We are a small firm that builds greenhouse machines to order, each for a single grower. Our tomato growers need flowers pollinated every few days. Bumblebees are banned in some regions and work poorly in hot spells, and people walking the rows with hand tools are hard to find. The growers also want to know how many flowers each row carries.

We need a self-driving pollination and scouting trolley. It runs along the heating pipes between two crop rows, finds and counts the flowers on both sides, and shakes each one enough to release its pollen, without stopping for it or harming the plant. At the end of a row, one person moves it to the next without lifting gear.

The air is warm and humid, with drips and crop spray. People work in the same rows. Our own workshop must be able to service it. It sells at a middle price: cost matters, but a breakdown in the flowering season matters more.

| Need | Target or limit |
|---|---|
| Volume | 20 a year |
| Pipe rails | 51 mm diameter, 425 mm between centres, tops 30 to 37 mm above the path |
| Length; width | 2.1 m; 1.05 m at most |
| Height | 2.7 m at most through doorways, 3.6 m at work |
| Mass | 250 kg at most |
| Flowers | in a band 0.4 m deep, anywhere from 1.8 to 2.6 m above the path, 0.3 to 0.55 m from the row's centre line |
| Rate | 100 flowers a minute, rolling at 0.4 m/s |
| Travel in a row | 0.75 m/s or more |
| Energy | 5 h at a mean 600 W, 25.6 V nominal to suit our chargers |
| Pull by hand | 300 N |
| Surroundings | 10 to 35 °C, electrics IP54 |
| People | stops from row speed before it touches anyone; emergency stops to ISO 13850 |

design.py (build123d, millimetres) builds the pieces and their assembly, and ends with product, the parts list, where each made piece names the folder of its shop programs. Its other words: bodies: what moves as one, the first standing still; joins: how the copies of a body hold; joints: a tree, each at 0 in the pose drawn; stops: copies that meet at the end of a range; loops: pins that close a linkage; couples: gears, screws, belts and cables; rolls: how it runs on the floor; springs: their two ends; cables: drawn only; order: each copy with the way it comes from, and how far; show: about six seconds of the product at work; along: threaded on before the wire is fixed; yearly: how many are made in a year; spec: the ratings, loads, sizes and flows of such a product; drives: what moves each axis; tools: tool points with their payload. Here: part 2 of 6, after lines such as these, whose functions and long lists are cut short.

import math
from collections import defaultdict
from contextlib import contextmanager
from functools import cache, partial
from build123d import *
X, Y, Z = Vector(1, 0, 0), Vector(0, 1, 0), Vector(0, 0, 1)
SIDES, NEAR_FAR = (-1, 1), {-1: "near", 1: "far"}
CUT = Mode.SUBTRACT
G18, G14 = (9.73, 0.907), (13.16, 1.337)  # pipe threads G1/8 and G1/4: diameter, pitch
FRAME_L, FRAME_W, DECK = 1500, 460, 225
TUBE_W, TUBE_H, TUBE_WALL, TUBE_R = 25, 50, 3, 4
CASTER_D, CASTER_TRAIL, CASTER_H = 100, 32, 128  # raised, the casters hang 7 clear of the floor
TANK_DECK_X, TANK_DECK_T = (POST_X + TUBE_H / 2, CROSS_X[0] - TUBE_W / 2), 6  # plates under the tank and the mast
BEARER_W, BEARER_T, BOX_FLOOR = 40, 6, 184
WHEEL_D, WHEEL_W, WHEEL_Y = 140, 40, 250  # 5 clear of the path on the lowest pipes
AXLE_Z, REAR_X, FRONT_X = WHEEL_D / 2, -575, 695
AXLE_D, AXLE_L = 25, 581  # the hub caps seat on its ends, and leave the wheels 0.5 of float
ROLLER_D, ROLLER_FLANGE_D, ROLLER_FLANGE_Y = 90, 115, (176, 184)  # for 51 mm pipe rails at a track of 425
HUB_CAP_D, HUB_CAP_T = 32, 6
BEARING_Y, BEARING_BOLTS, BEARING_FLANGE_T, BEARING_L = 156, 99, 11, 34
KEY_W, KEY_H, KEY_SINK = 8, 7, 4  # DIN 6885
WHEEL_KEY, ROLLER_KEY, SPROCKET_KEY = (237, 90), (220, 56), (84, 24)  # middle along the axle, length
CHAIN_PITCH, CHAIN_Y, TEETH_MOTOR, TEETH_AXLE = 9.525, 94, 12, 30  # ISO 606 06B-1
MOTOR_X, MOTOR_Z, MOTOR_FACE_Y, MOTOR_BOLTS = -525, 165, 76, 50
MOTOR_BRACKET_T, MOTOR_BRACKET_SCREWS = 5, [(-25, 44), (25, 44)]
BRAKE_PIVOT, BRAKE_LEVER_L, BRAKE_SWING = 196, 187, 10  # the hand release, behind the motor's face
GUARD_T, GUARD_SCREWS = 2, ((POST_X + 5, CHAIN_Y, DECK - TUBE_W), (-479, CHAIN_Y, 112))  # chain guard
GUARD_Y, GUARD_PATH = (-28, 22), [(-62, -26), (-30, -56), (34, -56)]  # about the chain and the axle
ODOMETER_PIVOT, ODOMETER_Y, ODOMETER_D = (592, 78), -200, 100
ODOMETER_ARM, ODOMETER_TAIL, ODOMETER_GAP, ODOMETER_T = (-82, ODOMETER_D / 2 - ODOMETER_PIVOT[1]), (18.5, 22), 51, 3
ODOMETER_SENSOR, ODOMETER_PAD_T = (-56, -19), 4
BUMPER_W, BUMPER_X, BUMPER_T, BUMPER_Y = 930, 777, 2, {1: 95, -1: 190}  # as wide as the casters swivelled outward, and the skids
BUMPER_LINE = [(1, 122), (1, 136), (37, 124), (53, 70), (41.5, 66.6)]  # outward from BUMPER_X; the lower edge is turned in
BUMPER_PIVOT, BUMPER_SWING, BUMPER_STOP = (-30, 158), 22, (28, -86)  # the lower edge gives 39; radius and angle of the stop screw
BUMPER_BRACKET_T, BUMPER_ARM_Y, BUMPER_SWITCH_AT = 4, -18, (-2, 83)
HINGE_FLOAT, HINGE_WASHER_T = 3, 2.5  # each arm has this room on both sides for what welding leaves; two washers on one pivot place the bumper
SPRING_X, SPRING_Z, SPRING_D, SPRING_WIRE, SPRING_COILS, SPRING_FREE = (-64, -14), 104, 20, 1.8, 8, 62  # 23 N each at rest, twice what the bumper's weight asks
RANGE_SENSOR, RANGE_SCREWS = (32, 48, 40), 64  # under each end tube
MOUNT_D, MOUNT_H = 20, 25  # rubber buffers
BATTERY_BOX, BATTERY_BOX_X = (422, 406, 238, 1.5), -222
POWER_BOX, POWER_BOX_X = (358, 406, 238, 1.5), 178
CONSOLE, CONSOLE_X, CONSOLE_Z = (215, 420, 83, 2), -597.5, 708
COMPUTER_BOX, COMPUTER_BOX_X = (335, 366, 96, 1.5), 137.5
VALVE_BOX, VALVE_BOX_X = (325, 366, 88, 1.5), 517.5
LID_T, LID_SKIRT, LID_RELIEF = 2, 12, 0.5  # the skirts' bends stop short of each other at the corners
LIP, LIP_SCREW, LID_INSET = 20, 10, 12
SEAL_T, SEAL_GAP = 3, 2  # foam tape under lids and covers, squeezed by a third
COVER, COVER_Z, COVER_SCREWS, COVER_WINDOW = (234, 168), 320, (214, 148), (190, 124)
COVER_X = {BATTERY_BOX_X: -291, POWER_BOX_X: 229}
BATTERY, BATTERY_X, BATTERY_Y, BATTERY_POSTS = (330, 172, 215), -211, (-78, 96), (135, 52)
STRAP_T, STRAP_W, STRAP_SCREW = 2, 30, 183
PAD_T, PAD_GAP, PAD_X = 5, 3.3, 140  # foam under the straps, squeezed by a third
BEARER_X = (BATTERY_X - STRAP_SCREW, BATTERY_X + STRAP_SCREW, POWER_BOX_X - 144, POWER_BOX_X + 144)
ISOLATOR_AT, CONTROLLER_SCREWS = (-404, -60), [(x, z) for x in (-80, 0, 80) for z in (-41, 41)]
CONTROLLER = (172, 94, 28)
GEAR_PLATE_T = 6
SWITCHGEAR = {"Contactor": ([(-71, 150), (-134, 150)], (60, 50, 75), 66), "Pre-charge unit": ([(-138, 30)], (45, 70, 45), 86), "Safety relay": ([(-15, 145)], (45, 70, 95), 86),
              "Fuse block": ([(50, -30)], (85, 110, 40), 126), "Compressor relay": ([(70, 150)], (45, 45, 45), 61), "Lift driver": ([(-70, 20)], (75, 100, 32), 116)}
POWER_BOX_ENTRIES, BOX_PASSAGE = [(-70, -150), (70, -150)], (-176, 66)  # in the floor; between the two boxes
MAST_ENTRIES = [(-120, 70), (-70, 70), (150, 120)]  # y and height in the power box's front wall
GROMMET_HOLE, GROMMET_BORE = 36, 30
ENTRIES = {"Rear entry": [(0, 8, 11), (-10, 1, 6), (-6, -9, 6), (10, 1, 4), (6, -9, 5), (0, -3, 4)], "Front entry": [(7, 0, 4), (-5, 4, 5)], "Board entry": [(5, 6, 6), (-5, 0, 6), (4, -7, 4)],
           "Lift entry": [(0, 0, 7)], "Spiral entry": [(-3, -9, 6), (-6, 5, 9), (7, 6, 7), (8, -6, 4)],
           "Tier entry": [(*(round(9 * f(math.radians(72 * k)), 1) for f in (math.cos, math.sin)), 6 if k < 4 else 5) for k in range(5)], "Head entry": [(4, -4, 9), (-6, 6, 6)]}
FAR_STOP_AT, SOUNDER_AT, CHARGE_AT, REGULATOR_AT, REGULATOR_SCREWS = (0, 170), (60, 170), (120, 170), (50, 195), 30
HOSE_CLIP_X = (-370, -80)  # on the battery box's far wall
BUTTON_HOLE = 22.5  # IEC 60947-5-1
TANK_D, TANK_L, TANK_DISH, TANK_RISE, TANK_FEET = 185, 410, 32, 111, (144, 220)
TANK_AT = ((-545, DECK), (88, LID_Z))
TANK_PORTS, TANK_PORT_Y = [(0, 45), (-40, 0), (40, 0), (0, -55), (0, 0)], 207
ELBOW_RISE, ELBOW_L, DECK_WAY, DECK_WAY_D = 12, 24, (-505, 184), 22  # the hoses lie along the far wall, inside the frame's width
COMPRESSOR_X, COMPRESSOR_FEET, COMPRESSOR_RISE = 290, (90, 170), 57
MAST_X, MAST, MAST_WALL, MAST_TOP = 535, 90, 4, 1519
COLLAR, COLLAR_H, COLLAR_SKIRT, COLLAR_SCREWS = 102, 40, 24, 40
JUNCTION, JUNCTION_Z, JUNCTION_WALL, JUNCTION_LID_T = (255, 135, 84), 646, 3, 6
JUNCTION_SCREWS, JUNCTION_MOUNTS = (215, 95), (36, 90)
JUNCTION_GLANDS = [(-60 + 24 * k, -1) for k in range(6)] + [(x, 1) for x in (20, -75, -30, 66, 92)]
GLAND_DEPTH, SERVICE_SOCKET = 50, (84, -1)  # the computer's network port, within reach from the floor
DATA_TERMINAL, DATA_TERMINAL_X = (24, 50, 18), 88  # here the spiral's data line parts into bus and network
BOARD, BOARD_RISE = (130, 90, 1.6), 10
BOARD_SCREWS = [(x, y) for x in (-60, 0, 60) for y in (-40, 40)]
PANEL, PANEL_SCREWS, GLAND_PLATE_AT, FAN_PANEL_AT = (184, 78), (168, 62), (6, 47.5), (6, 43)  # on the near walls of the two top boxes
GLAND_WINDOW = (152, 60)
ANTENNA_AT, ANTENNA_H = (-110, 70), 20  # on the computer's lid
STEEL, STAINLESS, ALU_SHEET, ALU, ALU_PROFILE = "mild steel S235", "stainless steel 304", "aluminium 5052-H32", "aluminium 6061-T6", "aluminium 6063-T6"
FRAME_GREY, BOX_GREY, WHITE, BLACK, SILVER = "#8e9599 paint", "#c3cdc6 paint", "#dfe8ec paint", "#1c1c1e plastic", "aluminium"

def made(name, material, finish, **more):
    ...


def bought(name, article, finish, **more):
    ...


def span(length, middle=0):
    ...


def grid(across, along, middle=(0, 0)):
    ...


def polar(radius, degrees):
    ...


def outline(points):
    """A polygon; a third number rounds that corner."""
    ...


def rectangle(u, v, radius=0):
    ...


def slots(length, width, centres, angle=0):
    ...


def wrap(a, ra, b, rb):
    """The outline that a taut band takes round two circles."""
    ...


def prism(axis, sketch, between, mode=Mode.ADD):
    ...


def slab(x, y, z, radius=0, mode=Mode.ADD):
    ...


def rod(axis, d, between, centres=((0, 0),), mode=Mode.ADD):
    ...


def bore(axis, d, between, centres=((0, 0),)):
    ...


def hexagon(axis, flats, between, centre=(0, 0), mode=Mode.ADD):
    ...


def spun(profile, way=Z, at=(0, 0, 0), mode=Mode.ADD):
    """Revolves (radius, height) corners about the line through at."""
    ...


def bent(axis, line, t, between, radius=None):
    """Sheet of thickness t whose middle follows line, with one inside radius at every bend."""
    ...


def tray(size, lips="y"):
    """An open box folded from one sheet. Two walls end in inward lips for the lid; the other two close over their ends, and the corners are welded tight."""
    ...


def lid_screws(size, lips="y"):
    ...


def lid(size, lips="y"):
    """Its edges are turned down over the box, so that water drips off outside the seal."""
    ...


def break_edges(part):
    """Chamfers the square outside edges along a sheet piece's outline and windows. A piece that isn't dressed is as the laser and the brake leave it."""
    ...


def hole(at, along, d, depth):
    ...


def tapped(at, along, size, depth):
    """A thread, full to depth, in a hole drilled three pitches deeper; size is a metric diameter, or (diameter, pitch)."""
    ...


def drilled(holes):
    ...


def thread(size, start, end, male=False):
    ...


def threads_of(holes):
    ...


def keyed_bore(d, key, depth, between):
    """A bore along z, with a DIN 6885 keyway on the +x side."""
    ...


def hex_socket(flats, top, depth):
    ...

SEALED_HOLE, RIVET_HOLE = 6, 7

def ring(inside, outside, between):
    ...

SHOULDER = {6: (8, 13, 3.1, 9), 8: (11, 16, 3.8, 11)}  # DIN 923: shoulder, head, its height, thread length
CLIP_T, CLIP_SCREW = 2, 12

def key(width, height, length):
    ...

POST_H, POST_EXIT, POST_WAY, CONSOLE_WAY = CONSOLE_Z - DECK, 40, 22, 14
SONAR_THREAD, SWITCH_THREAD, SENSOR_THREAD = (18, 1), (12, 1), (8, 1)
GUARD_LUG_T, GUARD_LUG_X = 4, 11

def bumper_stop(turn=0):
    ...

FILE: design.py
# ---------------------------------------------------------------- Running gear
AXLE_FIT, AXLE_THREAD = AXLE_D - 0.02, 22
AXLE_PROFILE = [(AXLE_FIT / 2 - 1, -AXLE_L / 2), (AXLE_FIT / 2, 1 - AXLE_L / 2), (AXLE_FIT / 2, AXLE_L / 2 - 1), (AXLE_FIT / 2 - 1, AXLE_L / 2)]
AXLE_ENDS = [tapped((0, 0, end * AXLE_L / 2), Z * -end, 8, AXLE_THREAD) for end in SIDES]
AXLE_KEYS = [(-WHEEL_KEY[0], WHEEL_KEY[1]), SPROCKET_KEY, WHEEL_KEY]


@made("Axle", STAINLESS, "stainless steel")
def make_axle():
    with BuildPart() as part:
        spun([(0, -AXLE_L / 2), *AXLE_PROFILE, (0, AXLE_L / 2)])
        drilled(AXLE_ENDS)
        for middle, length in AXLE_KEYS:
            prism("x", slots(length, KEY_W, [(0, middle)], 90), (AXLE_D / 2 - KEY_SINK, AXLE_D), CUT)
    return part.part


@bought("Wheel key", f"parallel key DIN 6885 A 8x7x{WHEEL_KEY[1]}", "stainless steel", material=STAINLESS)
def make_wheel_key():
    with BuildPart() as part:
        key(KEY_W, KEY_H, WHEEL_KEY[1])
    return part.part


@bought("Roller key", f"parallel key DIN 6885 A 8x7x{ROLLER_KEY[1]}", "stainless steel", material=STAINLESS)
def make_roller_key():
    with BuildPart() as part:
        key(KEY_W, KEY_H, ROLLER_KEY[1])
    return part.part


@bought("Sprocket key", f"parallel key DIN 6885 A 8x7x{SPROCKET_KEY[1]}", "stainless steel", material=STAINLESS)
def make_sprocket_key():
    with BuildPart() as part:
        key(KEY_W, KEY_H, SPROCKET_KEY[1])
    return part.part


ROLLER_L, ROLLER_BOSS = WHEEL_Y - BEARING_Y, 34
ROLLER_RIM = [y - BEARING_Y for y in ROLLER_FLANGE_Y]
ROLLER_PROFILE = [(ROLLER_BOSS / 2 - 1, 0), (ROLLER_BOSS / 2, 1), (ROLLER_BOSS / 2, ROLLER_RIM[0]), (ROLLER_FLANGE_D / 2 - 1, ROLLER_RIM[0]), (ROLLER_FLANGE_D / 2, ROLLER_RIM[0] + 1),
                  (ROLLER_FLANGE_D / 2, ROLLER_RIM[0] + 5), (ROLLER_D / 2, ROLLER_RIM[1] + 2), (ROLLER_D / 2, ROLLER_L - 2), (ROLLER_D / 2 - 2, ROLLER_L)]
KEYWAY = 3.3


@made("Pipe roller", STEEL, "#5b4034 paint")
def make_pipe_roller():
    with BuildPart() as part:
        spun([(AXLE_D / 2 + 1, 0), *ROLLER_PROFILE, (AXLE_D / 2 + 1, ROLLER_L), (AXLE_D / 2, ROLLER_L - 1), (AXLE_D / 2, 1)])
        keyed_bore(AXLE_D, KEY_W, KEYWAY, (0, ROLLER_L))
    return part.part


HUB_CAP_PROFILE = [(HUB_CAP_D / 2, 0), (HUB_CAP_D / 2, HUB_CAP_T - 2), (HUB_CAP_D / 2 - 2, HUB_CAP_T)]
HUB_CAP_HOLE = {**hole((0, 0, HUB_CAP_T), -Z, 8.5, HUB_CAP_T + 2), "countersink": 17.92}


@made("Hub cap", STAINLESS, "stainless steel")
def make_hub_cap():
    with BuildPart() as part:
        spun([(0, 0), *HUB_CAP_PROFILE, (0, HUB_CAP_T)])
        drilled([HUB_CAP_HOLE])
    return part.part


def tyre(inside):
    spun([(inside / 2, 0), (WHEEL_D / 2, 0, 7), (WHEEL_D / 2, WHEEL_W, 7), (inside / 2, WHEEL_W)])


@bought("Rear wheel", "drive wheel 140 x 40, solid rubber on an eight-spoke nylon centre, bore 25 with keyway", "#19191b rubber", material="rubber", grams=640)
def make_rear_wheel():
    with BuildPart() as part:
        tyre(122)
        spun([(0, 0), (24, 0), (24, 16), (56, 16), (56, 2), (62, 2), (62, WHEEL_W - 2), (56, WHEEL_W - 2), (56, 22), (24, 22), (24, WHEEL_W), (0, WHEEL_W)])
        with BuildSketch(Plane.XY.offset(4)):
            with PolarLocations(40, 8, 10):
                Rectangle(38, 6)
        extrude(amount=WHEEL_W - 8)
        keyed_bore(AXLE_D, KEY_W, KEYWAY, (0, WHEEL_W))
    return part.part


FRONT_WHEEL = "wheel 140 x 40, rubber tyre bonded to a five-spoke aluminium centre, on sealed ball bearings with a 25 mm sleeve"


@bought("Front tyre", FRONT_WHEEL, "#2a2a2b rubber", material="rubber", grams=175)
def make_front_tyre():
    with BuildPart() as part:
        tyre(122)
    return part.part


@bought("Front wheel", FRONT_WHEEL, "#8d8f8e paint", material="aluminium A356", grams=620)
def make_front_wheel():
    with BuildPart() as part:
        spun([(15.05, 1), (21, 1), (23, 6), (54, 6), (56, 0), (61, 0), (61, WHEEL_W), (56, WHEEL_W), (54, WHEEL_W - 6), (23, WHEEL_W - 6), (21, WHEEL_W - 1), (15.05, WHEEL_W - 1)])
        for k in range(5):
            corners = [(*polar(radius, 72 * k + 32 + turn), 4) for radius, turn in ((25, -15), (53, -17), (53, 17), (25, 15))]
            prism("z", outline(corners), (0, WHEEL_W), CUT)
    return part.part


@bought("Wheel sleeve", FRONT_WHEEL, "steel", material="bearing steel 100Cr6", grams=70)
def make_wheel_sleeve():
    r = AXLE_D / 2
    with BuildPart() as part:
        spun([(r, 0), (17, 0), (17, 0.9), (15, 0.9), (15, WHEEL_W - 0.9), (17, WHEEL_W - 0.9), (17, WHEEL_W), (r, WHEEL_W)])
    return part.part


FLANGE_BEARING = "two-bolt flange bearing, sealed, self-aligning, bore 25, holes 11.5 at 99, set-screw locking"
BEARING_SET_Z = 30


@bought("Bearing housing", FLANGE_BEARING, "#55605c paint", material="cast iron", grams=430)
def make_bearing_housing():
    with BuildPart() as part:
        for x in span(BEARING_BOLTS):
            prism("z", wrap((0, 0), 34, (x, 0), 13), (0, BEARING_FLANGE_T))
        spun([(0, 0), (34, 0), (32, 25, 3), (0, 25)])
        bore("z", 35, (0, 25))
        bore("z", 11.5, (0, 25), [(x, 0) for x in span(BEARING_BOLTS)])
    return part.part


@bought("Bearing insert", FLANGE_BEARING, "steel", material="bearing steel 100Cr6", grams=150, threads=[thread(6, (0, 17.4, BEARING_SET_Z), (0, 12.5, BEARING_SET_Z))])
def make_bearing_insert():
    with BuildPart() as part:
        ring(AXLE_D, 34.8, (0, BEARING_L))
        bore("y", 6, (0, 20), [(0, BEARING_SET_Z)])
    return part.part


def pitch_radius(teeth):
    return CHAIN_PITCH / 2 / math.sin(math.pi / teeth)


TOOTH_TIP, SPROCKET_T = 2.2, 5.3


def sprocket(teeth, hub, length):
    with BuildSketch() as plate:
        Circle(pitch_radius(teeth) + TOOTH_TIP)
        with PolarLocations(pitch_radius(teeth), teeth):
            Circle(3.25, mode=CUT)
    prism("z", plate.sketch, span(SPROCKET_T))
    rod("z", hub, (0, length))


@bought("Axle sprocket", "sprocket 06B-1, 30 teeth, hardened, bore 25 with keyway and set screw", "blackened steel", material="steel C45", grams=380, threads=[thread(6, (0, 22, 14), (0, 12.5, 14))])
def make_axle_sprocket():
    with BuildPart() as part:
        sprocket(TEETH_AXLE, 44, 22)
        keyed_bore(AXLE_D, KEY_W, KEYWAY, (-3, 22))
        bore("y", 6, (0, 22), [(0, 14)])
    return part.part


@bought("Motor sprocket", "sprocket 06B-1, 12 teeth, hardened, bore 14 with keyway and set screw", "blackened steel", material="steel C45", grams=70, threads=[thread(5, (0, 12.5, 11), (0, 7, 11))])
def make_motor_sprocket():
    with BuildPart() as part:
        sprocket(TEETH_MOTOR, 25, 17)
        keyed_bore(14, 5, 2.3, (-3, 17))
        bore("y", 5, (0, 13), [(0, 11)])
    return part.part


@bought("Chain", "roller chain 06B-1, 44 links, with connecting link", "blackened steel", material="steel C45", grams=175)
def make_chain():
    loop = lambda more: wrap((0, 0), pitch_radius(TEETH_AXLE) + more, (MOTOR_X - REAR_X, MOTOR_Z - AXLE_Z), pitch_radius(TEETH_MOTOR) + more)
    with BuildPart() as part:
        prism("y", loop(4.1), span(10))
        prism("y", loop(-4.1), span(10), CUT)
        prism("y", loop(TOOTH_TIP), span(5.8), CUT)
    return part.part


DRIVE_MOTOR = "brushless planetary gear motor 24 V 400 W, 8.5 N m at 450 rpm and 17 N m peak, with Hall sensors, two-channel safety encoder and spring-applied brake with latching hand release and its switch, IP54"
DRIVE_MOTOR_HOLES = [tapped((x, y, 0), -Z, 6, 12) for x, y in grid(MOTOR_BOLTS, MOTOR_BOLTS)]
DRIVE_MOTOR_L, YOKE_W = 220, 8


@bought("Drive motor", DRIVE_MOTOR, "#202224 paint", material=ALU, grams=4600, threads=threads_of(DRIVE_MOTOR_HOLES))
def make_drive_motor():
    released = lambda y: tuple(Vector(y, -YOKE_W / 2).rotate(Axis.Z, BRAKE_SWING) - Y * BRAKE_PIVOT)[:2]
    with BuildPart() as part:
        slab((8, 16), (-46, -30), span(38, -BRAKE_PIVOT - 3))
        prism("x", outline([(-28, YOKE_W / 2 - BRAKE_PIVOT), (-50, YOKE_W / 2 - BRAKE_PIVOT), released(-50), released(-28)]), (8, 16), CUT)  # the release lever's two stops
        rod("x", 5, span(88), [(0, -BRAKE_PIVOT)])
        slab(span(76), span(76), (-20, 0), 8)
        spun([(0, 3), (20, 3), (20, -10), (37, -10), (37, -72), (40, -72), (40, -170), (37, -170), (37, -DRIVE_MOTOR_L, 5), (0, -DRIVE_MOTOR_L)])
        bore("z", 14.1, (-30, 3))
        drilled(DRIVE_MOTOR_HOLES)
    return part.part


@bought("Drive shaft", DRIVE_MOTOR, "steel", material="steel C45", grams=85)
def make_drive_shaft():
    with BuildPart() as part:
        spun([(0, -30), (7, -30), (7, 35), (6, 36), (0, 36)])
        prism("x", slots(20, 5, [(0, 24)], 90), (4, 9))
    return part.part


@bought("Brake lever", DRIVE_MOTOR, "#202224 paint", material=STEEL, grams=130)
def make_brake_lever():
    """Its knob stands between the rear end tube and the posts; pushed to the near side, it latches the brake open."""
    with BuildPart() as part:
        ring(79, 87, span(YOKE_W))
        slab(span(90), (6, 45), span(YOKE_W), mode=CUT)
        bore("x", 5.1, span(90))
        rod("y", 8, (-BRAKE_LEVER_L, -41))
        spun([(0, -5), (5, -5), (5, 39), (8, 43), (8, 61, 4), (0, 61)], X, (0, -BRAKE_LEVER_L, 0))
    return part.part


@made("Motor bracket", STEEL, FRAME_GREY)
def make_motor_bracket():
    t, top = MOTOR_BRACKET_T, DECK - TANK_DECK_T - MOTOR_Z
    with BuildPart() as part:
        bent("x", [(t / 2, -42), (t / 2, top - t / 2), (72, top - t / 2)], t, span(78))
        bore("y", 40.3, (0, t))
        bore("y", 6.6, (0, t), grid(MOTOR_BOLTS, MOTOR_BOLTS))
        prism("z", slots(15, 6.6, MOTOR_BRACKET_SCREWS), (top - t, top), CUT)  # the chain is tensioned in these
    return part.part


GUARD_FEET = [(x - REAR_X, z - AXLE_Z - GUARD_T / 2) for x, _, z in GUARD_SCREWS]
GUARD_LINE, GUARD_BLACK = [(GUARD_PATH[0][0], GUARD_FEET[0][1]), *GUARD_PATH, (GUARD_FEET[1][0] - 13, GUARD_FEET[1][1])], "#1b1b1c paint"


@made("Chain guard", STEEL, GUARD_BLACK)
def make_chain_guard():
    (rear, high), (front, low) = GUARD_FEET
    with BuildPart() as part:
        bent("y", [(rear - 12, high), *GUARD_LINE, (front + GUARD_LUG_X, low)], GUARD_T, GUARD_Y)
        bore("z", 6, (low - GUARD_T, high + GUARD_T), [(rear, 0), (front, 0)])
    return part.part


def guard_cheek():
    """The slot lets the guard rise over the axle."""
    slot, top, (front, low) = AXLE_D / 2 + 1.5, GUARD_LINE[0][1], GUARD_FEET[1]
    prism("z", outline([*GUARD_LINE, (front + GUARD_LUG_X, low, 4), (front + GUARD_LUG_X, top, 6), (slot, top, 6), (slot, -slot, slot - 1), (-slot, -slot, slot - 1), (-slot, top, 6)]), (0, GUARD_T))


@made("Inner cheek", STEEL, GUARD_BLACK)
def make_inner_cheek():
    with BuildPart() as part:
        guard_cheek()
        slab((0, GUARD_FEET[1][0] + GUARD_LUG_X), (MOTOR_Z - AXLE_Z - 45, GUARD_LINE[0][1]), (0, GUARD_T), mode=CUT)  # the motor closes the rest
    return part.part


@made("Outer cheek", STEEL, GUARD_BLACK)
def make_outer_cheek():
    with BuildPart() as part:
        guard_cheek()
    return part.part


CASTER = "swivel caster 100 x 32, 128 high, rubber wheel, threaded stem M10 with hexagon, 100 kg"
CASTER_AXLE = (CASTER_TRAIL, CASTER_D / 2 - CASTER_H)


@bought("Caster stem", CASTER, "zinc steel", material=STEEL, grams=120, threads=[thread(10, (0, 0, 0), (0, 0, 19), True)])
def make_caster_stem():
    with BuildPart() as part:
        spun([(0, -17), (8, -17), (8, -9), (25, -9), (25, -6), (5, -6), (5, 18), (4, 19), (0, 19)])
        hexagon("z", 24, (-6, 0))
    return part.part


@bought("Caster fork", CASTER, "zinc steel", material=STEEL, grams=330)
def make_caster_fork():
    x, z = CASTER_AXLE
    with BuildPart() as part:
        spun([(8.1, -9.2), (27, -9.2), (29, -13), (29, -21), (8.1, -21)])
        slab((0, 38), span(46), (-21, -17.5), 3)
        for side in SIDES:
            prism("y", outline([(-22, -18), (38, -18), (x + 13, z - 13, 11), (x - 9, z - 13, 11)]), (side * 20, side * 23))
            hexagon("y", 13, (side * 23, side * 28), CASTER_AXLE)
        rod("y", 12, span(40), [CASTER_AXLE])
    return part.part


@bought("Caster wheel", CASTER, "#232325 rubber", material="rubber", grams=260)
def make_caster_wheel():
    r = CASTER_D / 2
    with BuildPart() as part:
        spun([(6.05, -19.8), (13, -19.8), (13, -11), (33, -11), (35, -16), (r, -16, 8), (r, 16, 8), (35, 16), (33, 11), (13, 11), (13, 19.8), (6.05, 19.8)])
    return part.part


ODOMETER_WHEEL = "polyurethane measuring wheel 100 x 40 with sealed ball bearings, axle sleeve and 64-pole magnet ring"
ODOMETER_ARM_HOLES = [tapped((*ODOMETER_SENSOR, ODOMETER_T), -Z, SENSOR_THREAD, ODOMETER_T + 2)]


@bought("Odometer wheel", ODOMETER_WHEEL, "#a4553a plastic", material="TPU", grams=520)
def make_odometer_wheel():
    r = ODOMETER_D / 2
    with BuildPart() as part:
        spun([(7.05, -21), (15, -21), (15, -20), (r, -20, 8), (r, 20, 8), (15, 20), (15, 21), (7.05, 21)])
    return part.part


@bought("Odometer sleeve", ODOMETER_WHEEL, "zinc steel", material=STEEL, grams=45)
def make_odometer_sleeve():
    end = ODOMETER_GAP / 2
    with BuildPart() as part:
        spun([(4.1, -end), (9, -end), (9, -21.1), (7, -21.1), (7, 21.1), (9, 21.1), (9, end), (4.1, end)])
    return part.part


@made("Odometer arm", STAINLESS, "stainless steel")
def make_odometer_arm():
    with BuildPart() as part:
        prism("z", wrap(ODOMETER_ARM, 14, (0, 0), 17), (0, ODOMETER_T))
        prism("z", wrap((0, 0), 17, ODOMETER_TAIL, 12), (0, ODOMETER_T))
        bore("z", 8.4, (0, ODOMETER_T), [(0, 0), ODOMETER_ARM, ODOMETER_TAIL])
        drilled(ODOMETER_ARM_HOLES)
    return part.part


def spacer_profile(d, length):
    return [(d / 2 - 0.4, 0), (d / 2, 0.4), (d / 2, length - 0.4), (d / 2 - 0.4, length)]


def spacer(d, inside, length):
    spun([(inside / 2, 0), *spacer_profile(d, length), (inside / 2, length)])


ODOMETER_BUSH = (12, 8.2, ODOMETER_GAP)


@made("Odometer bush", "brass C360", "brass")
def make_odometer_bush():
    with BuildPart() as part:
        spacer(*ODOMETER_BUSH)
    return part.part


@made("Bumper", STAINLESS, "stainless steel")
def make_bumper(dressed=True):
    with BuildPart() as part:
        bent("y", BUMPER_LINE, BUMPER_T, span(BUMPER_W))
        if dressed:
            break_edges(part)
    return part.part


BUMPER_ARM_HOLES = [tapped((SPRING_X[1], 0, SPRING_Z), X, 8, BUMPER_BRACKET_T + 3)]


@made("Bumper arm", STAINLESS, "stainless steel")
def make_bumper_arm():
    """Its lower tip covers the switch at rest, and leaves it after 7 of the bumper's stroke."""
    t, (low, high), lip = BUMPER_BRACKET_T, span(20, SPRING_Z), BUMPER_LINE[0][1]
    seat, wall, width = SPRING_X[1] + t / 2, BUMPER_ARM_Y + t / 2, SHOULDER[6][0] + 0.3
    top, bottom = (Vector(p) for p in BUMPER_LINE[2:4])
    down = (bottom - top).normalized()
    face = lambda way: tuple(top + down * way + down.cross(Z) * BUMPER_T / 2)[:2]
    with BuildSketch() as stroke:
        SlotArc(ThreePointArc(*(bumper_stop(turn) for turn in (0.3, BUMPER_SWING / 2, BUMPER_SWING - 0.3)), mode=Mode.PRIVATE), width)
    with BuildPart() as part:
        bent("z", [(seat, 12), (seat, wall), (0, wall)], t, (low, high))
        prism("y", outline([(-42, 170, 11), (-42, high + t, 8), (-3, high + t), (-3, low - t), (-10, low - t, 2), (-10, 76, 3), (4, 76, 3), (4, 95, 4), (24, 110, 8), (35, 102, 6), (41, 78, 2),
                            face(46), face(4), (34, lip), (0, lip), (0, 138, 4), (-20, 170, 10)]), span(t, wall))
        bore("y", width, span(t, wall), [BUMPER_PIVOT])
        prism("y", stroke.sketch, span(t, wall), CUT)
        drilled(BUMPER_ARM_HOLES)
    return part.part


@bought("Hinge washer", f"nylon spacer washer 8.4 x 16 x {HINGE_WASHER_T}", "white plastic", material="PA6", grams=0.4)
def make_hinge_washer():
    with BuildPart() as part:
        ring(8.4, 16, span(HINGE_WASHER_T))
    return part.part


SPRING_L = SPRING_X[1] - SPRING_X[0]


@made("Bumper spring", STAINLESS, "stainless steel")
def make_bumper_spring():
    with BuildPart() as part:
        ring(SPRING_D - 2 * SPRING_WIRE, SPRING_D, (0, SPRING_L))
    return part.part


@bought("Rubber mount", "rubber buffer 20 x 25, M6 stud and M6 socket, 45 Shore", "black rubber", material="rubber NR", grams=22,
        threads=[thread(6, (0, 0, 0), (0, 0, 9)), thread(6, (0, 0, MOUNT_H), (0, 0, MOUNT_H + 13), True)])
def make_rubber_mount():
    with BuildPart() as part:
        spun([(3, 0), (MOUNT_D / 2, 0), (MOUNT_D / 2, MOUNT_H), (3, MOUNT_H), (3, MOUNT_H + 13), (0, MOUNT_H + 13), (0, 9), (3, 9)])
    return part.part


def barrel_sensor(d, reach, flats, tail):
    """A threaded barrel that points along -z, seated on its lock nut."""
    rod("z", d, (-reach, tail))
    hexagon("z", flats, (0, 4))


SWITCH_REACH, SWITCH_TAIL = BUMPER_BRACKET_T + HINGE_FLOAT - 1.5, 26  # set to 1.5 from its arm, and locked by its nut


@bought("Bumper switch", "inductive safety switch M12, flush, on while it sees metal within 4 mm, 24 V 20 mA, two safe outputs, IP67", "#c9a227 plastic", material="brass C360", grams=25,
        threads=[thread(SWITCH_THREAD, (0, 0, 0), (0, 0, -SWITCH_REACH), True)])
def make_bumper_switch():
    with BuildPart() as part:
        barrel_sensor(12, SWITCH_REACH, 17, SWITCH_TAIL)
    return part.part


RANGE_FOOT = 4


@bought("Range sensor", "solid-state safety scanner, level fan of 150 degrees, two field sets of free shape chosen by two inputs, stop field to 2 m and warning field to 4 m, 80 ms, 24 V 3 W, two safe outputs and a warning output, IP67", BLACK, material="PC V0", grams=140)
def make_range_sensor():
    depth, width, height = RANGE_SENSOR
    with BuildPart() as part:
        slab(span(depth), span(width), (-height, 0), 4)
        slab((depth / 2, depth / 2 + 1.5), span(width - 10), (-24, -8))
        slab(span(18), span(RANGE_SCREWS + 14), (-RANGE_FOOT, 0), 4)
        bore("z", 5.5, (-RANGE_FOOT, 0), [(0, y) for y in span(RANGE_SCREWS)])
    return part.part


@bought("Sonar", "ultrasonic sensor M18, 24 V 30 mA, 30 to 500 mm, IP67", "nickel", material="brass C360", grams=60, threads=[thread(SONAR_THREAD, (0, 0, 0), (0, 0, -30), True)])
def make_sonar():
    with BuildPart() as part:
        barrel_sensor(18, 30, 24, 18)
    return part.part


@bought("Hall sensor", "Hall sensor M8, 24 V 10 mA, IP67", "#222222 plastic", material="brass C360", grams=18, threads=[thread(SENSOR_THREAD, (0, 0, 0), (0, 0, -3.8), True)])
def make_hall_sensor():
    with BuildPart() as part:
        barrel_sensor(8, 3.8, 13, 20)
    return part.part


ODOMETER_REACH = ODOMETER_T + (ODOMETER_GAP - WHEEL_W) / 2 - 1  # set to 1 from the magnet ring


@bought("Odometer sensor", "Hall speed and direction sensor M8, 24 V 10 mA, IP67", "#222222 plastic", material="brass C360", grams=18, threads=[thread(SENSOR_THREAD, (0, 0, 0), (0, 0, -ODOMETER_REACH), True)])
def make_odometer_sensor():
    with BuildPart() as part:
        barrel_sensor(8, ODOMETER_REACH, 13, 20)
    return part.part


# ---------------------------------------------------------------- Boxes and electrics
def deck_box(size, x, inner_end):
    t, near = size[3], span(6, -size[1] / 2)
    cover = (COVER_X[x] - x, COVER_Z - BOX_FLOOR)
    tray(size)
    bore("z", SEALED_HOLE, (size[2] - t, size[2]), lid_screws(size))
    bore("z", 6.6, (0, t), [(bearer - x, y) for bearer in BEARER_X if abs(bearer - x) < size[0] / 2 for y in BATTERY_Y])
    bore("x", GROMMET_HOLE, span(6, inner_end * size[0] / 2), [BOX_PASSAGE])
    prism("y", rectangle(span(COVER_WINDOW[0], cover[0]), span(COVER_WINDOW[1], cover[1]), 8), near, CUT)
    bore("y", SEALED_HOLE, near, grid(*COVER_SCREWS, cover))


HOSE_Z = DECK + TANK_RISE + TANK_PORTS[0][1]


@made("Battery box", STAINLESS, "#9a9a94 stainless steel")
def make_battery_box(dressed=True):
    with BuildPart() as part:
        deck_box(BATTERY_BOX, BATTERY_BOX_X, 1)
        bore("y", SEALED_HOLE, span(6, BATTERY_BOX[1] / 2), [(x - BATTERY_BOX_X, HOSE_Z + CLIP_SCREW - BOX_FLOOR) for x in HOSE_CLIP_X])
        if dressed:
            break_edges(part)
    return part.part


@made("Power box", STAINLESS, "#9a9a94 stainless steel")
def make_power_box(dressed=True):
    front = span(6, POWER_BOX[0] / 2)
    with BuildPart() as part:
        deck_box(POWER_BOX, POWER_BOX_X, -1)
        bore("z", GROMMET_HOLE, (0, POWER_BOX[3]), POWER_BOX_ENTRIES)
        bore("x", GROMMET_HOLE, front, MAST_ENTRIES)
        bore("x", 5.5, front, [(y, REGULATOR_AT[1]) for y in span(REGULATOR_SCREWS, REGULATOR_AT[0])])
        bore("y", BUTTON_HOLE, span(6, POWER_BOX[1] / 2), [FAR_STOP_AT, SOUNDER_AT, CHARGE_AT])
        if dressed:
            break_edges(part)
    return part.part


@made("Battery lid", STAINLESS, "stainless steel")
def make_battery_lid(dressed=True):
    with BuildPart() as part:
        lid(BATTERY_BOX)
        bore("z", BUTTON_HOLE, (0, LID_T), [(ISOLATOR_AT[0] - BATTERY_BOX_X, ISOLATOR_AT[1])])
        if dressed:
            break_edges(part)
    return part.part


@made("Power lid", STAINLESS, "stainless steel")
def make_power_lid(dressed=True):
    with BuildPart() as part:
        lid(POWER_BOX)
        bore("z", 6.6, (0, LID_T), grid(*TANK_FEET, (TANK_AT[1][0] - POWER_BOX_X, 0)) + grid(*COMPRESSOR_FEET, (COMPRESSOR_X - POWER_BOX_X, 0)))
        if dressed:
            break_edges(part)
    return part.part


# Seals: length, width, the tape's width at the ends and at the sides, holes for the nuts
SEALS = {**{f"{name} seal": (*size[:2], (8, LIP) if lips == "y" else (LIP, 8), lid_screws(size, lips)) for name, size, lips in
            (("Battery", BATTERY_BOX, "y"), ("Power", POWER_BOX, "y"), ("Console", CONSOLE, "y"), ("Computer", COMPUTER_BOX, "x"), ("Valve", VALVE_BOX, "x"))},
         "Cover seal": (COVER[0] - 4, COVER[1] - 4, (LIP, LIP), grid(*COVER_SCREWS)),
         "Gland plate seal": (*PANEL, [(outer - inner) / 2 for outer, inner in zip(PANEL, GLAND_WINDOW)], grid(*PANEL_SCREWS))}

@cache
def make_lid_seal(name):
    """Stuck to the underside of its lid, and drawn at its free thickness."""
    length, width, (ends, sides), holes = SEALS[name]
    with BuildPart() as part:
        slab(span(length), span(width), (-SEAL_T, 0), 2)
        slab(span(length - 2 * ends), span(width - 2 * sides), (-SEAL_T, 0), 2, CUT)
        bore("z", 10, (-SEAL_T, 0), holes)
    return part.part


def side_cover():
    slab(span(COVER[0]), span(COVER[1]), (0, LID_T), 4)
    bore("z", 4.5, (0, LID_T), grid(*COVER_SCREWS))


@made("Side cover", ALU_SHEET, "#a9aba5 aluminium")
def make_side_cover():
    with BuildPart() as part:
        side_cover()
    return part.part


@made("Controller cover", ALU_SHEET, "#a9aba5 aluminium")
def make_controller_cover():
    with BuildPart() as part:
        side_cover()
        bore("z", 4.5, (0, LID_T), CONTROLLER_SCREWS)
    return part.part


CONTROLLER_HOLES = [tapped((x, y, 0), -Z, 4, 8) for x, y in CONTROLLER_SCREWS]


@bought("Drive controller", "brushless motor controller 24 V 50 A with brake output, slow-speed input and RS-485", "#2b2d30 paint", material=ALU, grams=480, threads=threads_of(CONTROLLER_HOLES))
def make_drive_controller():
    with BuildPart() as part:
        slab(span(CONTROLLER[0]), span(CONTROLLER[1]), (-CONTROLLER[2], 0), 3)
        drilled(CONTROLLER_HOLES)
    return part.part


POST_RISE = 5
BATTERY_HOLES = [tapped((x, BATTERY_POSTS[1], BATTERY[2] + POST_RISE), -Z, 8, 16) for x in span(2 * BATTERY_POSTS[0])]


@bought("Battery", "LiFePO4 battery 12.8 V 150 Ah, case 330 x 172 x 215 at most, with protection board and thermistor, M8 terminals", "#25282c plastic", material="ABS", grams=18000, threads=threads_of(BATTERY_HOLES))
def make_battery():
    with BuildPart() as part:
        slab(span(BATTERY[0]), span(BATTERY[1]), (0, BATTERY[2]), 8)
        rod("z", 18, (BATTERY[2], BATTERY[2] + POST_RISE), [tuple(h["at"][:2]) for h in BATTERY_HOLES])
        drilled(BATTERY_HOLES)
    return part.part


@bought("Main fuse", "battery terminal fuse 60 A 58 V on its holder", "#b3261e plastic", material="copper", grams=70)
def make_main_fuse():
    with BuildPart() as part:
        slab((-11, 48), span(22), (0, 3), 3)
        slab((24, 48), span(22), (3, 14), 3)
        bore("z", 8.5, (0, 3))
    return part.part


@bought("Cable lug", "crimp lug 16 mm2, M8", "tin", material="copper", grams=12)
def make_cable_lug():
    with BuildPart() as part:
        slab((-8, 16), span(16), (0, 3), 3)
        rod("x", 10, (14, 32), [(0, 5)])
        bore("z", 8.5, (0, 3))
    return part.part


@made("Battery strap", STAINLESS, "stainless steel")
def make_battery_strap():
    t, foot = STRAP_T, STRAP_SCREW + 11
    leg, top = BATTERY[0] / 2 + t / 2 + 2.2, BATTERY[2] + PAD_GAP + t / 2
    with BuildPart() as part:
        bent("y", [(-foot, t / 2), (-leg, t / 2), (-leg, top), (leg, top), (leg, t / 2), (foot, t / 2)], t, span(STRAP_W))
        bore("z", 6.6, (0, t), [(x, 0) for x in span(2 * STRAP_SCREW)])
    return part.part


@bought("Battery pad", "self-adhesive EPDM foam pad 40 x 30 x 5", "black rubber", material="foam", grams=1)
def make_battery_pad():
    with BuildPart() as part:
        slab(span(40), span(STRAP_W), (-PAD_T, 0))
    return part.part


@bought("Terminal cap", "push-on insulating cap for an M8 terminal bolt", "black rubber", material="rubber EPDM", grams=4)
def make_terminal_cap():
    with BuildPart() as part:
        spun([(0, 0), (13, 0), (13, 8, 3), (0, 8)])
        hexagon("z", 13, (0, 5.3), mode=CUT)
    return part.part


def switchgear_screws(name):
    middles, _, spacing = SWITCHGEAR[name]
    return [(x, v) for x, y in middles for v in span(spacing, y)]


GEAR_PLATE_HOLES = [tapped((x, y, GEAR_PLATE_T), -Z, 4, GEAR_PLATE_T + 2) for name in SWITCHGEAR for x, y in switchgear_screws(name)]


@made("Gear plate", ALU_SHEET, SILVER)
def make_gear_plate():
    with BuildPart() as part:
        slab(span(330), (-105, 196), (0, GEAR_PLATE_T), 6)
        bore("z", 6.6, (0, GEAR_PLATE_T), [(x - POWER_BOX_X, y) for x in BEARER_X[2:] for y in BATTERY_Y])
        drilled(GEAR_PLATE_HOLES)
    return part.part


FOOT_T = 4.5


def switchgear(name):
    """A case on a foot with two holes, and a row of terminals on top."""
    _, (length, width, height), spacing = SWITCHGEAR[name]
    slab(span(length), span(width), (0, height - 10), 3)
    slab(span(length - 10), span(width - 24), (height - 10, height), 2)
    slab(span(24), span(spacing + 12), (0, FOOT_T), 3)
    bore("z", 4.5, (0, FOOT_T), [(0, y) for y in span(spacing)])


@bought("Contactor", "DC contactor 80 A, coil 24 V 6 W with suppressor, mirror contact", BLACK, material="PA6-GF30 V0", grams=420)
def make_contactor():
    with BuildPart() as part:
        switchgear("Contactor")
    return part.part


@bought("Pre-charge unit", "pre-charge unit 24 V: relay 30 A with mirror contact, coil 2 W, resistor 1 ohm 50 W, slow fuse 10 A", BLACK, material="PA6-GF30 V0", grams=150)
def make_pre_charge_unit():
    with BuildPart() as part:
        switchgear("Pre-charge unit")
    return part.part


@bought("Safety relay", "programmable safety relay 24 V 3 W: ten two-channel inputs, an encoder input for safe speed and direction, monitored reset and feedback, six safe and four signal outputs", "#e1b400 plastic", material="PC V0", grams=240)
def make_safety_relay():
    with BuildPart() as part:
        switchgear("Safety relay")
    return part.part


@bought("Fuse block", "covered blade fuse block, two banks of 6 ways, 32 V 100 A, with negative bus", BLACK, material="PC V0", grams=280)
def make_fuse_block():
    with BuildPart() as part:
        switchgear("Fuse block")
    return part.part


@bought("Compressor relay", "power relay 40 A, coil 24 V 2 W", BLACK, material="PA6-GF30 V0", grams=90)
def make_compressor_relay():
    with BuildPart() as part:
        switchgear("Compressor relay")
    return part.part


@bought("Lift driver", "DC motor driver 24 V 20 A with encoder and limit inputs, RS-485 in and out", "#2b2d30 paint", material=ALU, grams=260)
def make_lift_driver():
    with BuildPart() as part:
        switchgear("Lift driver")
    return part.part


PANEL_THREAD, GLAND_THREAD = (22, 1), (12, 1.5)


def panel_part(head, depth):
    """Seated on z = 0, with a 22 mm neck through the panel and its contacts behind."""
    spun([(0, -depth), (10, -depth), (10, -14), (11, -14), (11, 0), *head])


PANEL_NECK = [thread(PANEL_THREAD, (0, 0, 0), (0, 0, -14), True)]


@bought("Stop button", "emergency stop button 22 mm, twist release, two NC contacts 24 V 3 A", "#c0281e plastic", material="PC V0", grams=70, threads=PANEL_NECK)
def make_stop_button():
    with BuildPart() as part:
        panel_part([(15, 0), (15, 8), (11, 10), (11, 16), (20, 17), (20, 28, 7), (0, 30)], 42)
    return part.part


@bought("Key switch", "key switch 22 mm, 24 V 3 A", "chrome", material="zinc", grams=70, threads=PANEL_NECK)
def make_key_switch():
    with BuildPart() as part:
        panel_part([(14.5, 0), (14.5, 8), (11, 12), (0, 12)], 42)
        prism("y", rectangle(span(20), (10, 30), 6), span(2.5))
    return part.part


@bought("Push button", "push button 22 mm, NO contact 24 V 3 A", "#23384f plastic", material="PC V0", grams=40, threads=PANEL_NECK)
def make_push_button():
    with BuildPart() as part:
        panel_part([(14.5, 0), (14.5, 9), (11.5, 9), (11.5, 12, 1.5), (0, 12)], 38)
    return part.part


@bought("Sounder", "panel sounder with flashing lamp 22 mm, 24 V 1 W, 85 dB, IP65", "#d98a1e plastic", material="PC V0", grams=35, threads=PANEL_NECK)
def make_sounder():
    with BuildPart() as part:
        panel_part([(14.5, 0), (14.5, 5), (12, 5), (12, 16, 4), (0, 16)], CHARGE_DEPTH)
    return part.part


CHARGE_DEPTH = 30


@bought("Charge socket", "charging socket 22 mm with cap, two poles, 48 V 30 A", BLACK, material="PA6-GF30 V0", grams=45, threads=PANEL_NECK)
def make_charge_socket():
    with BuildPart() as part:
        panel_part([(15, 0), (15, 12, 2), (0, 12)], CHARGE_DEPTH)
    return part.part


ISOLATOR = "battery isolator 48 V 100 A with removable key"


@bought("Isolator", ISOLATOR, BLACK, material="PA6-GF30 V0", grams=160, threads=PANEL_NECK)
def make_isolator():
    with BuildPart() as part:
        panel_part([(27, 0), (27, 22, 5), (14, 26), (14, 34), (6, 34), (6, 23), (8, 23), (8, 20), (0, 20)], 36)
    return part.part


@bought("Isolator key", ISOLATOR, "#c23a32 plastic", material="PA6", grams=15)
def make_isolator_key():
    with BuildPart() as part:
        rod("z", 12, (20, 40))
        slab(span(15), span(3), (20.5, 22.8))  # bayonet pin
        prism("y", outline([(-14, 36, 2), (30, 36, 3), (52, 46, 3), (52, 56, 3), (-14, 56, 3)]), span(12))
    return part.part


@bought("Panel nut", "panel nut M22 x 1", BLACK, material="PA6-GF30", grams=4, threads=[thread(PANEL_THREAD, (0, 0, 0), (0, 0, 6))])
def make_panel_nut():
    with BuildPart() as part:
        hexagon("z", 27, (0, 6))
        bore("z", PANEL_THREAD[0], (0, 6))
    return part.part


GLAND_NECK, GLAND_HOLE, GLAND_H = [thread(GLAND_THREAD, (0, 0, 0), (0, 0, -9), True)], 12.3, 20


@bought("Gland", "cable gland M12 x 1.5 for 3 to 7 mm", BLACK, material="PA6", grams=6, threads=GLAND_NECK)
def make_gland():
    with BuildPart() as part:
        spun([(0, -9), (6, -9), (6, 6), (8.3, 6), (8.3, GLAND_H, 4), (0, GLAND_H)])
        hexagon("z", 15, (0, 4))
        bore("z", 7.2, (-9, GLAND_H))
    return part.part


SPLIT_THREAD, SPLIT_HOLE, CAMERA_LEAD_D = (20, 1.5), 20.3, 6


@bought("Split gland", "two-piece cable gland M20 x 1.5 for a 6 mm lead with its plug on, IP65", BLACK, material="PA6", grams=14, threads=[thread(SPLIT_THREAD, (0, 0, 0), (0, 0, -9), True)])
def make_split_gland():
    with BuildPart() as part:
        spun([(0, -9), (10, -9), (10, 6), (11.5, 6), (11.5, GLAND_H, 5), (0, GLAND_H)])
        hexagon("z", 24, (0, 5))
        bore("z", CAMERA_LEAD_D + 0.2, (-9, GLAND_H))
    return part.part


@bought("Split gland nut", "lock nut M20 x 1.5", BLACK, material="PA6", grams=2, threads=[thread(SPLIT_THREAD, (0, 0, 0), (0, 0, 5))])
def make_split_gland_nut():
    with BuildPart() as part:
        hexagon("z", 24, (0, 5))
        bore("z", SPLIT_THREAD[0], (0, 5))
    return part.part


SOCKET_DEPTH = 12


def panel_socket(cap):
    spun([(0, -SOCKET_DEPTH), (4, -SOCKET_DEPTH), (4, -9), (6, -9), (6, 0), (7.5, 0), (7.5, cap, 1.5), (0, cap)])


@bought("Socket", "panel socket M12, 5 poles, A-coded, 30 V 4 A, with cap", BLACK, material="PA6", grams=12, threads=GLAND_NECK)
def make_socket():
    with BuildPart() as part:
        panel_socket(9)
    return part.part


@bought("Service socket", "panel socket M12, 4 poles, D-coded, shielded, for 100BASE-TX, with cap, IP67", BLACK, material="brass C360", grams=16, threads=GLAND_NECK)
def make_service_socket():
    with BuildPart() as part:
        panel_socket(12)
    return part.part


@bought("Antenna", "low dome antenna for 2.4 and 5 GHz, on an M12 stud with gasket, IP67, with 0.4 m of coaxial lead and SMA plug", "#c3cdc6 plastic", material="ABS", grams=55, threads=GLAND_NECK)
def make_antenna():
    with BuildPart() as part:
        spun([(0, -9), (6, -9), (6, 0), (25, 0), (23, ANTENNA_H, 8), (0, ANTENNA_H)])
    return part.part


@bought("Gland nut", "lock nut M12 x 1.5", BLACK, material="PA6", grams=1, threads=[thread(GLAND_THREAD, (0, 0, 0), (0, 0, 5))])
def make_gland_nut():
    with BuildPart() as part:
        hexagon("z", 17, (0, 5))
        bore("z", GLAND_THREAD[0], (0, 5))
    return part.part


def grommet(groove, panel_hole=GROMMET_HOLE, inside=GROMMET_BORE, lip=2):
    r, rim = panel_hole / 2, panel_hole / 2 + lip
    spun([(inside / 2, -2), (rim, -2, 1), (rim, 0), (r, 0), (r, groove), (rim, groove), (rim, groove + 2, 1), (inside / 2, groove + 2)])


@bought("Console grommet", "rubber grommet, hole 14, bore 10, for 2 mm sheet", "black rubber", material="rubber EPDM", grams=1)
def make_console_grommet():
    with BuildPart() as part:
        grommet(CONSOLE[3], CONSOLE_WAY, 10)
    return part.part


@bought("Post grommet", "rubber grommet, hole 22, bore 14, for 3 mm walls", "black rubber", material="rubber EPDM", grams=2)
def make_post_grommet():
    with BuildPart() as part:
        grommet(TUBE_WALL, POST_WAY, 14)
    return part.part


@bought("Deck grommet", "rubber grommet, hole 22, bore 14, for 6 mm plate", "black rubber", material="rubber EPDM", grams=3)
def make_deck_grommet():
    with BuildPart() as part:
        grommet(TANK_DECK_T, DECK_WAY_D, 14)
    return part.part


@cache
def make_cable_entry(name):
    """Slit to each hole, so that leads go in with their plugs on; drawn without the slits."""
    with BuildPart() as part:
        grommet(POWER_BOX[3], inside=0)
        for x, y, d in ENTRIES[name]:
            bore("z", d + 0.2, span(10), [(x, y)])
    return part.part


BOX_WALLS = POWER_BOX_X - POWER_BOX[0] / 2 - BATTERY_BOX_X - BATTERY_BOX[0] / 2 + 2 * POWER_BOX[3]


@bought("Wall grommet", f"rubber sleeve grommet, hole 36, bore 30, for walls of {BOX_WALLS:g}", "black rubber", material="rubber EPDM", grams=8)
def make_wall_grommet():
    with BuildPart() as part:
        grommet(BOX_WALLS)
    return part.part


JUNCTION_BACK = 4
ENCLOSURE = "polycarbonate enclosure 255 x 135 x 90 with board bosses and a screwed lid with foamed-in gasket, IP66, drilled to order"


@bought("Junction box", ENCLOSURE, "#c4cccb plastic", material="PC", grams=360)
def make_junction_box():
    length, width, depth = JUNCTION
    wall = JUNCTION_WALL
    with BuildPart() as part:
        slab(span(length), span(width), (0, depth), 10)
        slab(span(length - 2 * wall), span(width - 2 * wall), (wall, depth), 10 - wall, CUT)
        rod("z", 14, (0, JUNCTION_BACK), grid(*JUNCTION_MOUNTS))
        bore("z", 4.5, (0, JUNCTION_BACK), grid(*JUNCTION_MOUNTS))
        rod("z", 11, (0, depth), grid(*JUNCTION_SCREWS))
        for x, y in grid(*JUNCTION_SCREWS):
            slab(span(3, x), (y, math.copysign(width / 2 - 1, y)), (0, depth - 6))
        bore("z", 3.3, (depth - 16, depth), grid(*JUNCTION_SCREWS))
        rod("z", 7, (0, wall + BOARD_RISE), BOARD_SCREWS)
        bore("z", 2.3, (wall, wall + BOARD_RISE), BOARD_SCREWS)
        for x, way in (*JUNCTION_GLANDS, SERVICE_SOCKET):
            bore("y", GLAND_HOLE, span(2 * wall + 1, way * width / 2), [(x, GLAND_DEPTH)])
    return part.part


@bought("Junction lid", ENCLOSURE, "#c4cccb plastic", material="PC", grams=150)
def make_junction_lid():
    length, width, _ = JUNCTION
    inside = 2 * JUNCTION_WALL + 0.8
    with BuildPart() as part:
        slab(span(length), span(width), (0, JUNCTION_LID_T), 10)
        fillet(part.edges().group_by(Axis.Z)[-1], 2)
        slab(span(length - inside), span(width - inside), (-3, 0), 6.6)
        slab(span(length - inside - 4), span(width - inside - 4), (-3, JUNCTION_LID_T - 3), 4.6, CUT)
        for x in range(-80, 81, 40):
            slab(span(2, x), span(width - inside - 2), (-3, JUNCTION_LID_T - 2))
        for y in span(50):
            slab(span(length - inside - 2), span(2, y), (-3, JUNCTION_LID_T - 2))
        rod("z", 14, (0, JUNCTION_LID_T - 1), grid(*JUNCTION_SCREWS))
        bore("z", 4.6, (0, JUNCTION_LID_T), grid(*JUNCTION_SCREWS))
        bore("z", 9.5, (3, JUNCTION_LID_T), grid(*JUNCTION_SCREWS))
    return part.part


@bought("Data terminal", "shielded junction block for four twisted pairs, Cat 5e, with cable clamps and a self-adhesive foot", "nickel", material="zinc", grams=35)
def make_data_terminal():
    with BuildPart() as part:
        slab(span(DATA_TERMINAL[0]), span(DATA_TERMINAL[1]), (0, DATA_TERMINAL[2]), 2)
    return part.part


@made("IO board", "FR4", "green")
def make_io_board():
    with BuildPart() as part:
        slab(span(BOARD[0]), span(BOARD[1]), (0, BOARD[2]))
        bore("z", 3.2, (0, BOARD[2]), BOARD_SCREWS)
    return part.part


# ---------------------------------------------------------------- Air supply
TANK_THREADS = [*(thread(G14, (x, TANK_PORT_Y, z), (x, TANK_PORT_Y - 14, z)) for x, z in TANK_PORTS),
                *(thread(6, (x, y, -TANK_RISE), (x, y, 9 - TANK_RISE)) for x, y in grid(*TANK_FEET))]


def vessel(radius, half, mode):
    knuckle = half - TANK_DISH
    with BuildSketch() as section:
        Rectangle(2 * radius, 2 * knuckle)
        with Locations((0, -knuckle), (0, knuckle)):
            Ellipse(radius, TANK_DISH)
        split(bisect_by=Plane.YZ)
    revolve(section.sketch, Axis.Y, mode=mode)


@bought("Tank", "certified steel air receiver 10 l, 11 bar, on feet, five G1/4 ports", WHITE, material=STEEL, grams=4800, threads=TANK_THREADS)
def make_tank():
    foot = TANK_FEET[0] / 2
    with BuildPart() as part:
        vessel(TANK_D / 2, TANK_L / 2, Mode.ADD)
        for x, y in grid(*TANK_FEET):
            way = math.copysign(1, x)
            bent("y", [(way * (foot - 14), 2 - TANK_RISE), (way * (foot + 22), 2 - TANK_RISE), (way * (foot + 14), -62), (way * (foot + 2), -48)], 4, span(26, y))
            rod("z", 13, (-TANK_RISE, 9 - TANK_RISE), [(x, y)])
        vessel(TANK_D / 2 - 2.5, TANK_L / 2 - 2.5, CUT)
        rod("y", 22, (TANK_PORT_Y - 24, TANK_PORT_Y), TANK_PORTS)
        bore("y", G14[0], (TANK_PORT_Y - 30, TANK_PORT_Y), TANK_PORTS)
        bore("z", 6, (-TANK_RISE, 9 - TANK_RISE), grid(*TANK_FEET))
    return part.part


def stud_fitting(size, stud, body, length, passage):
    """Screws in along -z, and seats on z = 0."""
    d = size[0] if isinstance(size, tuple) else size
    spun([(0, -stud), (d / 2 - 0.4, -stud), (d / 2, 0.4 - stud), (d / 2, 0), (body / 2, 0), (body / 2, length - 2), (body / 2 - 1, length), (0, length)])
    if passage:
        bore("z", passage, (-stud, length))


def stud(size, length):
    return [thread(size, (0, 0, 0), (0, 0, -length), True)]


TANK_FITTING_L = 24


def elbow(rise, passage):
    """Its outlet swivels, and points along x."""
    stud_fitting(G14, 9, 17, rise + 9, 0)
    rod("x", 16, (0, ELBOW_L), [(0, rise)])
    hexagon("z", 17, (0, 4))
    bore("z", passage, (-9, rise + passage / 2))
    bore("x", passage - 1, (0, ELBOW_L), [(0, rise)])


@bought("Tank fitting", "push-in swivel elbow G1/4 for 10 mm tube, with seal", "nickel", material="brass C360", grams=35, threads=stud(G14, 9))
def make_tank_fitting():
    with BuildPart() as part:
        elbow(ELBOW_RISE, 8)
    return part.part


CHECK_RISE = 22


@bought("Check valve", "angle check valve G1/4, 16 bar, with hose union and an unloader that vents hose and cylinder when the compressor stops", "brass", material="brass C360", grams=85, threads=stud(G14, 9))
def make_check_valve():
    with BuildPart() as part:
        elbow(CHECK_RISE, 7)
        rod("x", 10, (-20, -6), [(0, CHECK_RISE)])
    return part.part


@bought("Tank plug", "blanking plug G1/4 with seal", "nickel", material="brass C360", grams=14, threads=stud(G14, 9))
def make_tank_plug():
    with BuildPart() as part:
        stud_fitting(G14, 9, 18, 3, 0)
        hex_socket(6, 3, 5)
    return part.part


@bought("Relief valve", "safety relief valve G1/4, set to 9 bar", "brass", material="brass C360", grams=50, threads=stud(G14, 9))
def make_relief_valve():
    with BuildPart() as part:
        stud_fitting(G14, 9, 14, 38, 0)
        hexagon("z", 17, (0, 8))
    return part.part


@bought("Drain cock", "drain cock G1/4 with dip tube", "brass", material="brass C360", grams=35, threads=stud(G14, 9))
def make_drain_cock():
    with BuildPart() as part:
        stud_fitting(G14, 9, 12, 20, 0)
        hexagon("z", 17, (0, 7))
        slab(span(26), span(3), (14, 24), 1)
    return part.part


@bought("Pressure sensor", "pressure transmitter G1/4, 0 to 10 bar, 24 V 20 mA, with a switch contact 1 A that opens at 8 bar", "stainless steel", material=STAINLESS, grams=90, threads=stud(G14, 9))
def make_pressure_sensor():
    with BuildPart() as part:
        stud_fitting(G14, 9, 21, 48, 0)
        hexagon("z", 22, (0, 8))
    return part.part


COMPRESSOR = "oil-free piston compressor 24 V 300 W, 70 l/min free, 28 l/min at 8 bar, with intake filter and thermal cut-out"
COMPRESSOR_OUTLET = (-58, 20, 88)


@bought("Compressor", COMPRESSOR, "#a7adb3 aluminium", material="aluminium A380", grams=6200)
def make_compressor():
    with BuildPart() as part:
        spun([(0, -150), (52, -150), (52, -112), (49, -112), (49, -30), (54, -30), (54, 90), (46, 104), (0, 104)], Y)
        slab(span(56), (-18, 78), (30, 82), 10)
        for z in range(56, 80, 8):
            slab(span(84), (-26, 86), (z, z + 3), 12)
        slab(span(92), (-28, 88), (80, 94), 8)
        for x in range(-30, 31, 15):
            slab(span(4, x), (-20, 80), (94, 100))
        rod("x", 13, (COMPRESSOR_OUTLET[0], 0), [COMPRESSOR_OUTLET[1:]])
        rod("y", 44, (104, 134))
        for y in span(COMPRESSOR_FEET[1]):
            slab(span(COMPRESSOR_FEET[0] + 22), span(26, y), (-COMPRESSOR_RISE, 4 - COMPRESSOR_RISE), 6)
            slab(span(44), span(26, y), (-COMPRESSOR_RISE, -30))
        bore("z", 6.6, (-COMPRESSOR_RISE, 4 - COMPRESSOR_RISE), grid(*COMPRESSOR_FEET))
    return part.part


@bought("Compressor cowl", COMPRESSOR, "#141615 plastic", material="PA6", grams=120)
def make_compressor_cowl():
    with BuildPart() as part:
        prism("y", outline([(*polar(58.5, 22.5 + 45 * k), 14) for k in range(8)]), (-188, -138))
        bore("y", 104, (-150, -138))
        bore("y", 96, (-185, -150))
        for k in range(8):
            prism("y", slots(24, 6, [polar(30, 45 * k)], 45 * k), (-188, -185), CUT)
    return part.part


REGULATOR_HOLES = [tapped((0, y, 0), X, 5, 9) for y in span(REGULATOR_SCREWS)]
REGULATOR_PORT = (24, 52)


@bought("Regulator", "filter regulator G1/4, 0.5 to 8 bar, with water trap, gauge and 24 V 3 W dump valve, 10 mm push-in ports", "#33373b paint", material="zinc", grams=520, threads=threads_of(REGULATOR_HOLES))
def make_regulator():
    x, y = REGULATOR_PORT
    with BuildPart() as part:
        slab((0, 2 * x), span(76), span(40), 4)
        spun([(0, -105), (5, -105), (5, -92), (18, -88, 6), (18, 0), (15, 0), (15, 56, 3), (0, 56)], Z, (x, 0, 0))
        rod("y", 17, span(2 * y), [(x, 0)])
        rod("x", 36, (x, 2 * x + 14))
        drilled(REGULATOR_HOLES)
    return part.part


# ---------------------------------------------------------------- Mast
def glide_seats(size, spacing, heights):
    """Two in each side of a square, each with the way inward; heights: of those that face along x, and along y."""
    return [(way * size / 2 + Z.cross(way) * u + Z * heights[way.X == 0], -way) for way in (X, -X, Y, -Y) for u in span(spacing)]


MAST_L = MAST_TOP - DECK
COLLAR_SCREW_Z = MAST_TOP - COLLAR_SKIRT / 2
